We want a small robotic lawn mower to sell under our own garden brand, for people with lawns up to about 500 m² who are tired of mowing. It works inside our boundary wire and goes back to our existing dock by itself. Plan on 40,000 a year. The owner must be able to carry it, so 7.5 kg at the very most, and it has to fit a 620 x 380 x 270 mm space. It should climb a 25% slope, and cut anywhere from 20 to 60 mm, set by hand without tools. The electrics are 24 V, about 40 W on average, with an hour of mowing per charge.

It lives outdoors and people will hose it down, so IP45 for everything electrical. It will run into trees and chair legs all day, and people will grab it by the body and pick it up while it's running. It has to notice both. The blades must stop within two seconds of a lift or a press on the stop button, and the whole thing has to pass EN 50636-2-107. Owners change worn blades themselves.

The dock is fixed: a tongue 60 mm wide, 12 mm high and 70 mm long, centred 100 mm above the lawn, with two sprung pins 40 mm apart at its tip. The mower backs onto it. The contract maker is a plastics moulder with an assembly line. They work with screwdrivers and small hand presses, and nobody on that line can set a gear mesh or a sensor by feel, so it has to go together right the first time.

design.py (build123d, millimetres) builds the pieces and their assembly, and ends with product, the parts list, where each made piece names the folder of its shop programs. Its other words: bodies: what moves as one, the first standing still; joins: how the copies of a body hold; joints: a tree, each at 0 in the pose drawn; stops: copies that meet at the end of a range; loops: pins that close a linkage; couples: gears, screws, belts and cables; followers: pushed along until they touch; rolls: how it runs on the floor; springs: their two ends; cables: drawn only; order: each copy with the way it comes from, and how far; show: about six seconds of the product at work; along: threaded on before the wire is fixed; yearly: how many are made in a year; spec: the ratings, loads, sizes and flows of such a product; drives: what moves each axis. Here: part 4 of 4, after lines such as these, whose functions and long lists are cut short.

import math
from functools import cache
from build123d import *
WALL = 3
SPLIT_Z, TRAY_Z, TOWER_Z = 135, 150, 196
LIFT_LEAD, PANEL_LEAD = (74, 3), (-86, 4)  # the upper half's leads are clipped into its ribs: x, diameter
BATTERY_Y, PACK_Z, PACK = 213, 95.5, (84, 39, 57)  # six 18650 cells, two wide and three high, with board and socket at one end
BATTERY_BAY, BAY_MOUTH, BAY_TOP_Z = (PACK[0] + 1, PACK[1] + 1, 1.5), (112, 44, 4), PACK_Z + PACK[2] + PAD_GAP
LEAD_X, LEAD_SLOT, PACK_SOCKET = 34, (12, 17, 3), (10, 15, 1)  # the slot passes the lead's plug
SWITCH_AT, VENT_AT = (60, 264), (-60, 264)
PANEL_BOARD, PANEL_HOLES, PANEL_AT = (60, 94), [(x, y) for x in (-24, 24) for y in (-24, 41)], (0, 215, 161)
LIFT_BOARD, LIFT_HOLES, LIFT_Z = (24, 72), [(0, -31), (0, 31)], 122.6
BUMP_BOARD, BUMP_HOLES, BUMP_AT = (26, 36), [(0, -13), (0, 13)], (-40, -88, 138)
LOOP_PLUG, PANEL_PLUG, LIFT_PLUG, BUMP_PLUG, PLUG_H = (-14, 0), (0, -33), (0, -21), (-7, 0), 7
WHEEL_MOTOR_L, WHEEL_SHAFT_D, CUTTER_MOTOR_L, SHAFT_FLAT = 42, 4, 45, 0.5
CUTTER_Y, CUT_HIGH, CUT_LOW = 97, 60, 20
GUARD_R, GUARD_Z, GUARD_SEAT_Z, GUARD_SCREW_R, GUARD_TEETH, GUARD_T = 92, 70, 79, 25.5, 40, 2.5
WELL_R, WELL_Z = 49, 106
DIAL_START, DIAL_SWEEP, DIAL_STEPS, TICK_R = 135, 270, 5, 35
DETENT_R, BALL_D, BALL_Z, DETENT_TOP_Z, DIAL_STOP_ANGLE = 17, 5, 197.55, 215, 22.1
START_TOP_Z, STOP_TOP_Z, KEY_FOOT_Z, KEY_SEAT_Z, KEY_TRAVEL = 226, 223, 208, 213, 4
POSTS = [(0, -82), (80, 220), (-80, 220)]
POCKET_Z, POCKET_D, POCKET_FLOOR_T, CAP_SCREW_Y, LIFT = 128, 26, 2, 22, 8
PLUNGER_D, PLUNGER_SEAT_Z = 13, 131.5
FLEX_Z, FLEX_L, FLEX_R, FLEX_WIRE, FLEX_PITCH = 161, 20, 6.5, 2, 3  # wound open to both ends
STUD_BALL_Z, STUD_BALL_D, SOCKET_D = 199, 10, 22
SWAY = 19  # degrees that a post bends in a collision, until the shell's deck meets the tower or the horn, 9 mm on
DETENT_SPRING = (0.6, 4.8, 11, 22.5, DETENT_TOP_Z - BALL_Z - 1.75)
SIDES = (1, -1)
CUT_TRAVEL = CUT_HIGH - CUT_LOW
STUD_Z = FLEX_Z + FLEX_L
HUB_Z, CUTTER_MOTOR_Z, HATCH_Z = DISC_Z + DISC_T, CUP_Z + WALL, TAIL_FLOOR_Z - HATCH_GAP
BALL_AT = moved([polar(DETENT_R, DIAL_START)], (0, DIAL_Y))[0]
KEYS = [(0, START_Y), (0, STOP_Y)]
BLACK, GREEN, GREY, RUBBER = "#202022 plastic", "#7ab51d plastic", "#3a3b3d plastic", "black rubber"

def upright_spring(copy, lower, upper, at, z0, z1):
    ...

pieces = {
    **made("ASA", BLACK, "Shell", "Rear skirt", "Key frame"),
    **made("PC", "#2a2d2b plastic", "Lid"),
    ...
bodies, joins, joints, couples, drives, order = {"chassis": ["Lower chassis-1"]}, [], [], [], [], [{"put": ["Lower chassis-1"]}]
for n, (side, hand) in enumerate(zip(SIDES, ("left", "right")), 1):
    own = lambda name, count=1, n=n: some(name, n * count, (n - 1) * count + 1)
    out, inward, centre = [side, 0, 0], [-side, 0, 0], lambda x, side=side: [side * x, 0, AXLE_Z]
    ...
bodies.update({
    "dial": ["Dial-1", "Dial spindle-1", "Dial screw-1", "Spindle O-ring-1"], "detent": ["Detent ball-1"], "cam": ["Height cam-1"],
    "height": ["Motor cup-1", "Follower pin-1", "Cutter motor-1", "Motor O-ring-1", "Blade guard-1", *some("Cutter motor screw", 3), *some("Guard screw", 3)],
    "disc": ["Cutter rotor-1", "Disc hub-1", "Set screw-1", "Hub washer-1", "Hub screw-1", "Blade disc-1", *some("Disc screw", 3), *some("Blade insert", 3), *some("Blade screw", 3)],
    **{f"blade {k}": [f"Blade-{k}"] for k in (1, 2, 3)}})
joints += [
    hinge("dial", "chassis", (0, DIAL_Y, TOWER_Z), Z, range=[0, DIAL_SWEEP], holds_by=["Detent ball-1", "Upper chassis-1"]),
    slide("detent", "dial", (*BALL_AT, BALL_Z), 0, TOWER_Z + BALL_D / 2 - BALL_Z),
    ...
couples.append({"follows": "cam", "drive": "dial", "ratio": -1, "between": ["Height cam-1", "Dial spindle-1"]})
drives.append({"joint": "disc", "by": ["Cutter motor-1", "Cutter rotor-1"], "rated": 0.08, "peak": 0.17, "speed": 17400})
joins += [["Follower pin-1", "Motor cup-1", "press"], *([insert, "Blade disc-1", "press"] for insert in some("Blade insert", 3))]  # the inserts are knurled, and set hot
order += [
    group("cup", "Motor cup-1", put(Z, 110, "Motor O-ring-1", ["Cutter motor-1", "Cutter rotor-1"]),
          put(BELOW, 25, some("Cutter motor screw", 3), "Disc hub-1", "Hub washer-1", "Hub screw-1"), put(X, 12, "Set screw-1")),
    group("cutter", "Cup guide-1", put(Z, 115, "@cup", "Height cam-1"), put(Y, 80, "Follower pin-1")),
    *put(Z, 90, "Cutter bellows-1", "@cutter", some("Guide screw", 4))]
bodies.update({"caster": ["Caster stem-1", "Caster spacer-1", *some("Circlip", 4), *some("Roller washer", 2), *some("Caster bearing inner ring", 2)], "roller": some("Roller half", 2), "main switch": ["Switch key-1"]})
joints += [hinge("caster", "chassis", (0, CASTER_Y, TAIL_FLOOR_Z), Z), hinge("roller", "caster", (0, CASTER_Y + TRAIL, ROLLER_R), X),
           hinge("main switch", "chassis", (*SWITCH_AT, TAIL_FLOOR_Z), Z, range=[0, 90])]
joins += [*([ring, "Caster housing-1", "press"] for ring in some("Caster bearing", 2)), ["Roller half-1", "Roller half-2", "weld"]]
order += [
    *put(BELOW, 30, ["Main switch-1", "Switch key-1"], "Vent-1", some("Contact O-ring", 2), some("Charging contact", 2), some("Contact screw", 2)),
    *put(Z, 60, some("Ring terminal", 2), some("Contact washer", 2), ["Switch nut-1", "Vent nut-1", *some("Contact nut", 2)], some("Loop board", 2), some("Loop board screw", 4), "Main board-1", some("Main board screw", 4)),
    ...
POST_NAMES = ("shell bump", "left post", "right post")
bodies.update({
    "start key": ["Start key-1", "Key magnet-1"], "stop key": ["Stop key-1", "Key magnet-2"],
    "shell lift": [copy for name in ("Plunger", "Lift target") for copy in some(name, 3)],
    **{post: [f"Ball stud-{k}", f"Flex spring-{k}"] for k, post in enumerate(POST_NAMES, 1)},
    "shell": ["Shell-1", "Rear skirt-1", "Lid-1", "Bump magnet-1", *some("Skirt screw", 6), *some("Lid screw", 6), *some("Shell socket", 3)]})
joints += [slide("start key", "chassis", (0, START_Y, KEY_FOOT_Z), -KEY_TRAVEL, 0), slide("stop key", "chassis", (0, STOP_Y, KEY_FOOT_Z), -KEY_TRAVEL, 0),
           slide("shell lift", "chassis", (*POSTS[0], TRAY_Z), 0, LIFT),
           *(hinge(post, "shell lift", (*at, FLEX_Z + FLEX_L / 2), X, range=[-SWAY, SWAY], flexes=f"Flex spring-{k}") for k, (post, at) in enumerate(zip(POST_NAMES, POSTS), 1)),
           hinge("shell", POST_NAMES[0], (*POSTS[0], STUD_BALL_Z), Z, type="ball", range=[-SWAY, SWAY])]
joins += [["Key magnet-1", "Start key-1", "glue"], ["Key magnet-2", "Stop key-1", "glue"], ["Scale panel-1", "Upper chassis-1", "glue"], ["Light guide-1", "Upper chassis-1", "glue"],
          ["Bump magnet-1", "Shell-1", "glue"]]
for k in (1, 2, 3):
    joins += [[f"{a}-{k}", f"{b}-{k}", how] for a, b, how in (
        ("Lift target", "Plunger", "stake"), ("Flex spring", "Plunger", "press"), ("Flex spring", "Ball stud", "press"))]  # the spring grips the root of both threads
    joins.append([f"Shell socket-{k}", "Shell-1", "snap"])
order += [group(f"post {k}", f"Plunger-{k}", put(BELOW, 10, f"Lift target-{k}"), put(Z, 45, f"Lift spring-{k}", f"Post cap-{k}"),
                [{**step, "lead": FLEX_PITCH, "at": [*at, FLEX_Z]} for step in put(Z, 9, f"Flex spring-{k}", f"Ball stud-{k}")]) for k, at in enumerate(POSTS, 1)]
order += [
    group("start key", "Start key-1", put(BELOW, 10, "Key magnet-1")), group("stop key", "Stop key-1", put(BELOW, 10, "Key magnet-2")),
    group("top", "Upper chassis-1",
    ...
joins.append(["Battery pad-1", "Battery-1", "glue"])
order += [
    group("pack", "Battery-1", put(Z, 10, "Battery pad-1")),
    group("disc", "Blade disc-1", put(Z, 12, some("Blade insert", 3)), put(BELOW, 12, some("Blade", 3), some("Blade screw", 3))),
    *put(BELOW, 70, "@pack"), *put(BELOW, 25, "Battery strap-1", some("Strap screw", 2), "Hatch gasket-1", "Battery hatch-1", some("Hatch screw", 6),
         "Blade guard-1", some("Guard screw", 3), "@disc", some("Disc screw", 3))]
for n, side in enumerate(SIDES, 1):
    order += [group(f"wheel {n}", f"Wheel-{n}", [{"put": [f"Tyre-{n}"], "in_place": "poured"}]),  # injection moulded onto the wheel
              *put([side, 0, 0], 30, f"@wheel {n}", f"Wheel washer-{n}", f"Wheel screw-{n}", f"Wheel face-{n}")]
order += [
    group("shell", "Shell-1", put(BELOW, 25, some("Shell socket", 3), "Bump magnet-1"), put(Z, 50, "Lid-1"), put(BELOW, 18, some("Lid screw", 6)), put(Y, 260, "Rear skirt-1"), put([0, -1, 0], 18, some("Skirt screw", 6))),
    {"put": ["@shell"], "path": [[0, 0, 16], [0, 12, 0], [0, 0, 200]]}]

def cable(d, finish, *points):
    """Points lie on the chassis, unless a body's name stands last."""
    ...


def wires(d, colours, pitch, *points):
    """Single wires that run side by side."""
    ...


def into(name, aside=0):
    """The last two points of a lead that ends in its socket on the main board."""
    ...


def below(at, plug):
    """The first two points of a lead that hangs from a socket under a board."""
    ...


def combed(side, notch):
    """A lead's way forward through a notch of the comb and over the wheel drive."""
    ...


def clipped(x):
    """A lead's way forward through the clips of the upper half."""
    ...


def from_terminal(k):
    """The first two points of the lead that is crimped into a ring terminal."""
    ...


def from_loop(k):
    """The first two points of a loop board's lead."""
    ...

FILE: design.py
# Rails: VBAT, 18 to 25.2 V from the pack through a 7 A fuse and the key switch, 1.9 A in the mean and 5.8 A at peak. VDRIVE: VBAT through the stop
# switch, for the three bridges. VSYS, 0.3 A for commutators and converter: from the dock, which so wakes a flat mower, or from VBAT through a switch
# that opens at 19.8 V. 5 V, 0.5 A for Hall sensors and buzzer; 3.3 V, 0.3 A for the radio processor and the sensor boards.
# Wheel motors (limited to 1.3 A each) and cutter motor (limited to 3 A): an MC33035 and six MOSFETs each, with a brake line of its own,
# by an eight-core lead with phases and Hall signals.
# Stop key: panel lead. A pressed key, a lost or reversed magnet or a broken core clears a latch, which cuts VDRIVE and brakes all motors until the start key is pressed.
# Three lift sensors: lift leads. Any one clears a second latch, which brakes the cutter; the wheels can still back off.
# Collision: the shell's magnet over the bump board, by the bump lead. Tilt: the accelerometer on the main board.
# Start key and lamps: panel lead. Loop coils: nose and tail loop leads. Dock, 25.2 V 1.7 A: contact leads, through a diode and the charge switch to the pack.
# The leads of pack, wheel motors and upper half have slack loops, so that these come out before they are unplugged; the upper half's loops hang in the nose, well inside the seal.
cables = [
    *wires(2, ("red", "white", "black"), (2.2, 0, 0), (LEAD_X, BATTERY_Y, PACK_Z + PACK[2] - 8), (LEAD_X, BATTERY_Y, BAY_TOP_Z + 6), (39, 226, 176), (40, 243, 181), (40, 247, 170), (40, 232, 162),
           (41, 194, 163), (46, 172, 146), (54, 158, 126), (60, 120, 121), *combed(1, 0), (72, -42, 108), *into("battery")),
    *(cable(4, RUBBER, *((side * x, y, z) for x, y, z in ((17, -15, 115), (18, -15, 124), (19, -11, 133), (22, 4, 142), (39, 18, 143), (56, 9, 137), (49, -19, 131), (26, -40, 115))), *into(f"{hand} motor"))
      for side, hand in zip(SIDES, ("left", "right"))),
    cable(4, RUBBER, (-9, CUTTER_Y, CUTTER_MOTOR_Z + CUTTER_MOTOR_L, "height"), (-12, CUTTER_Y - 4, 146, "height"), (-8, CUTTER_Y + 6, 165), (0, CUTTER_Y + 26, 170.5), (0, 140, 170.5),
          (-16, 158, 160), (-40, 150, 138), (-58, 110, 124), *combed(-1, 0), (-65, -42, 108), *into("cutter")),
    *wires(2, ("red", "red"), (2.4, 0, 0), (*SWITCH_AT, 115), (60, 260, 122), (59, 247, 128), (57, 201, 123), (64, 164, 116), (72, 120, 118), *combed(1, 1), (77, -52, 104), *into("switch")),
    cable(2, "red rubber", *from_terminal(0), (58, 288, 101), (80, 258, 102), (90, 220, 102), (91, 172, 104), (86, 120, 116), *combed(1, 2), (84, -64, 112), *into("dock", -2)),
    cable(2, RUBBER, *from_terminal(1), (-58, 288, 101), (-80, 258, 102), (-88, 220, 100), (-78, 176, 100), (-40, 166, 98), (40, 166, 98), (76, 150, 104), (82, 110, 114),
          *((x - 2.2, y, z) for x, y, z in combed(1, 2)), (80, -62, 112), *into("dock", 2)),
    cable(3, "grey rubber", *from_loop(0), (-19, -123, 103), (-28, -114, 104), *into("nose loop")),
    cable(3, "grey rubber", *from_loop(1), (-18, 285, 135), (-35, 269, 137), (-53, 236, 125), (-56, 196, 119), (-64, 164, 116), (-72, 120, 118), *combed(-1, 1), (-66, -67, 112), (-50, -101, 104), *into("tail loop")),
    cable(PANEL_LEAD[1], "grey rubber", *below(PANEL_AT, PANEL_PLUG), (-5, 181, 138), (-28, 180, 128), (-67, 188, 141), (-85, 174, 142), *clipped(PANEL_LEAD[0]),
          (-86, -61, 143), (-85, -92, 131), (-86, -101, 113), (-87, -89, 98), (-89, -61, 98), (-85, -53, 115), (-76, -63, 126), (-70, -80, 119), *into("panel")),
    cable(3, "grey rubber", *below(BUMP_AT, BUMP_PLUG), (-46, -83, 119), (-46, -61, 112), (-35, -55, 104), (-28, -64, 97), (-36, -86, 101), (-51, -99, 117), (-59, -108, 112), *into("bump")),
    cable(LIFT_LEAD[1], "grey rubber", *below((*POSTS[0], LIFT_Z), LIFT_PLUG), (3, -99, 104), (10, -80, 98), (18, -59, 107), (24, -60, 121), (28, -82, 128), (32, -104, 115), *into("lift 1")),
    *(cable(LIFT_LEAD[1], "grey rubber", *below((*POSTS[k], LIFT_Z), LIFT_PLUG), *((side * x, y, z) for x, y, z in ((76, 193, 99), (67, 180, 101), (72, 176, 140))), *clipped(side * LIFT_LEAD[0]),
            *((side * x, y, z) for x, y, z in ((74, -63, 143), (66, -90, 134), (59, -99, 122), (53, -90, 111), (53, -67, 117), (59, -64, 127), (67, -73, 132), (71, -100, 116))), *into(f"lift {k + 1}"))
      for k, side in enumerate(SIDES, 1)),
]

product = {
    "name": "Robotic lawn mower",
    "yearly": 40000,
    "pieces": pieces, "bodies": bodies, "joins": joins, "joints": joints, "couples": couples, "drives": drives, "order": order, "cables": cables,
    "loops": [{"between": ["shell", post], "type": "ball", "at": [*at, STUD_BALL_Z]} for post, at in zip(POST_NAMES[1:], POSTS[1:])],
    "followers": [{"joint": "height", "between": ["Follower pin-1", "Height cam-1"], "toward": -1},
                  {"joint": "detent", "between": ["Detent ball-1", "Upper chassis-1"], "toward": -1}],
    "stops": [*({"joint": "dial", "at": at, "between": ["Dial-1", "Upper chassis-1"]} for at in (0, DIAL_SWEEP)),
              *({"joint": key.lower(), "at": at, "between": [f"{key}-1", other]} for key in ("Start key", "Stop key") for at, other in ((0, "Key frame-1"), (-KEY_TRAVEL, "Upper chassis-1"))),
              {"joint": "shell lift", "at": 0, "between": ["Lift target-1", "Upper chassis-1"]}, {"joint": "shell lift", "at": LIFT, "between": ["Plunger-1", "Post cap-1"]},
              *({"joint": "shell bump", "at": at, "between": ["Shell-1", "Upper chassis-1"]} for at in (-SWAY, SWAY))],
    "springs": [*(upright_spring(f"Key spring-{k}", "chassis", key, at, TOWER_Z, KEY_SEAT_Z) for k, key, at in zip((1, 2), ("start key", "stop key"), KEYS)),
                upright_spring("Detent spring-1", "detent", "dial", BALL_AT, DETENT_TOP_Z - DETENT_SPRING[-1], DETENT_TOP_Z),
                *(upright_spring(f"Lift spring-{k}", "shell lift", "chassis", at, PLUNGER_SEAT_Z, TRAY_Z) for k, at in enumerate(POSTS, 1)),
                *(upright_spring(f"Post bellows-{k}", "chassis", post, at, TRAY_Z + WALL, STUD_Z + 2.2) for k, (post, at) in enumerate(zip(POST_NAMES, POSTS), 1)),
                *(upright_spring(f"Flex spring-{k}", "shell lift", post, at, FLEX_Z, STUD_Z) for k, (post, at) in enumerate(zip(POST_NAMES, POSTS), 1)),
                upright_spring("Cutter bellows-1", "height", "chassis", (0, CUTTER_Y), GUARD_SEAT_Z, WELL_Z)],
    "rolls": {"along": [0, -1, 0], "wheels": [["left wheel", "Tyre-1"], ["right wheel", "Tyre-2"], ["roller", "Roller half-1"]]},
    "show": [{"move": {"dial": 202.5}, "seconds": 1},
             {"move": {"start key": -KEY_TRAVEL}, "seconds": 0.2}, {"move": {"start key": 0}, "seconds": 0.2},
             {"move": {"roll": 600, "disc": 2880}, "seconds": 2, "steady": True},
             {"move": {"roll": 608, "disc": 3240, "shell bump": -SWAY + 3}, "seconds": 0.3},
             {"move": {"roll": 500, "disc": 3960, "shell bump": 0, "caster": 180}, "seconds": 0.6},
             {"move": {"roll": 250, "disc": 5400}, "seconds": 1, "steady": True},
             {"move": {"stop key": -KEY_TRAVEL}, "seconds": 0.2}, {"move": {"stop key": 0}, "seconds": 0.2},
             {"move": {"shell lift": LIFT}, "seconds": 0.3}, {"move": {"shell lift": 0}, "seconds": 0.3}],
    "spec": {"size": [550, 350, 240], "grams": 7500, "volts": 24, "watts": 40, "ip": 45, "run_hours": 1,
             "work": [{"drive": "dial", "by": "hand", "out": "height", "travel": CUT_TRAVEL, "newtons": 10}],
             "loads": [{"joint": f"{hand} wheel", "newton_metres": 2.5} for hand in ("left", "right")]},
}
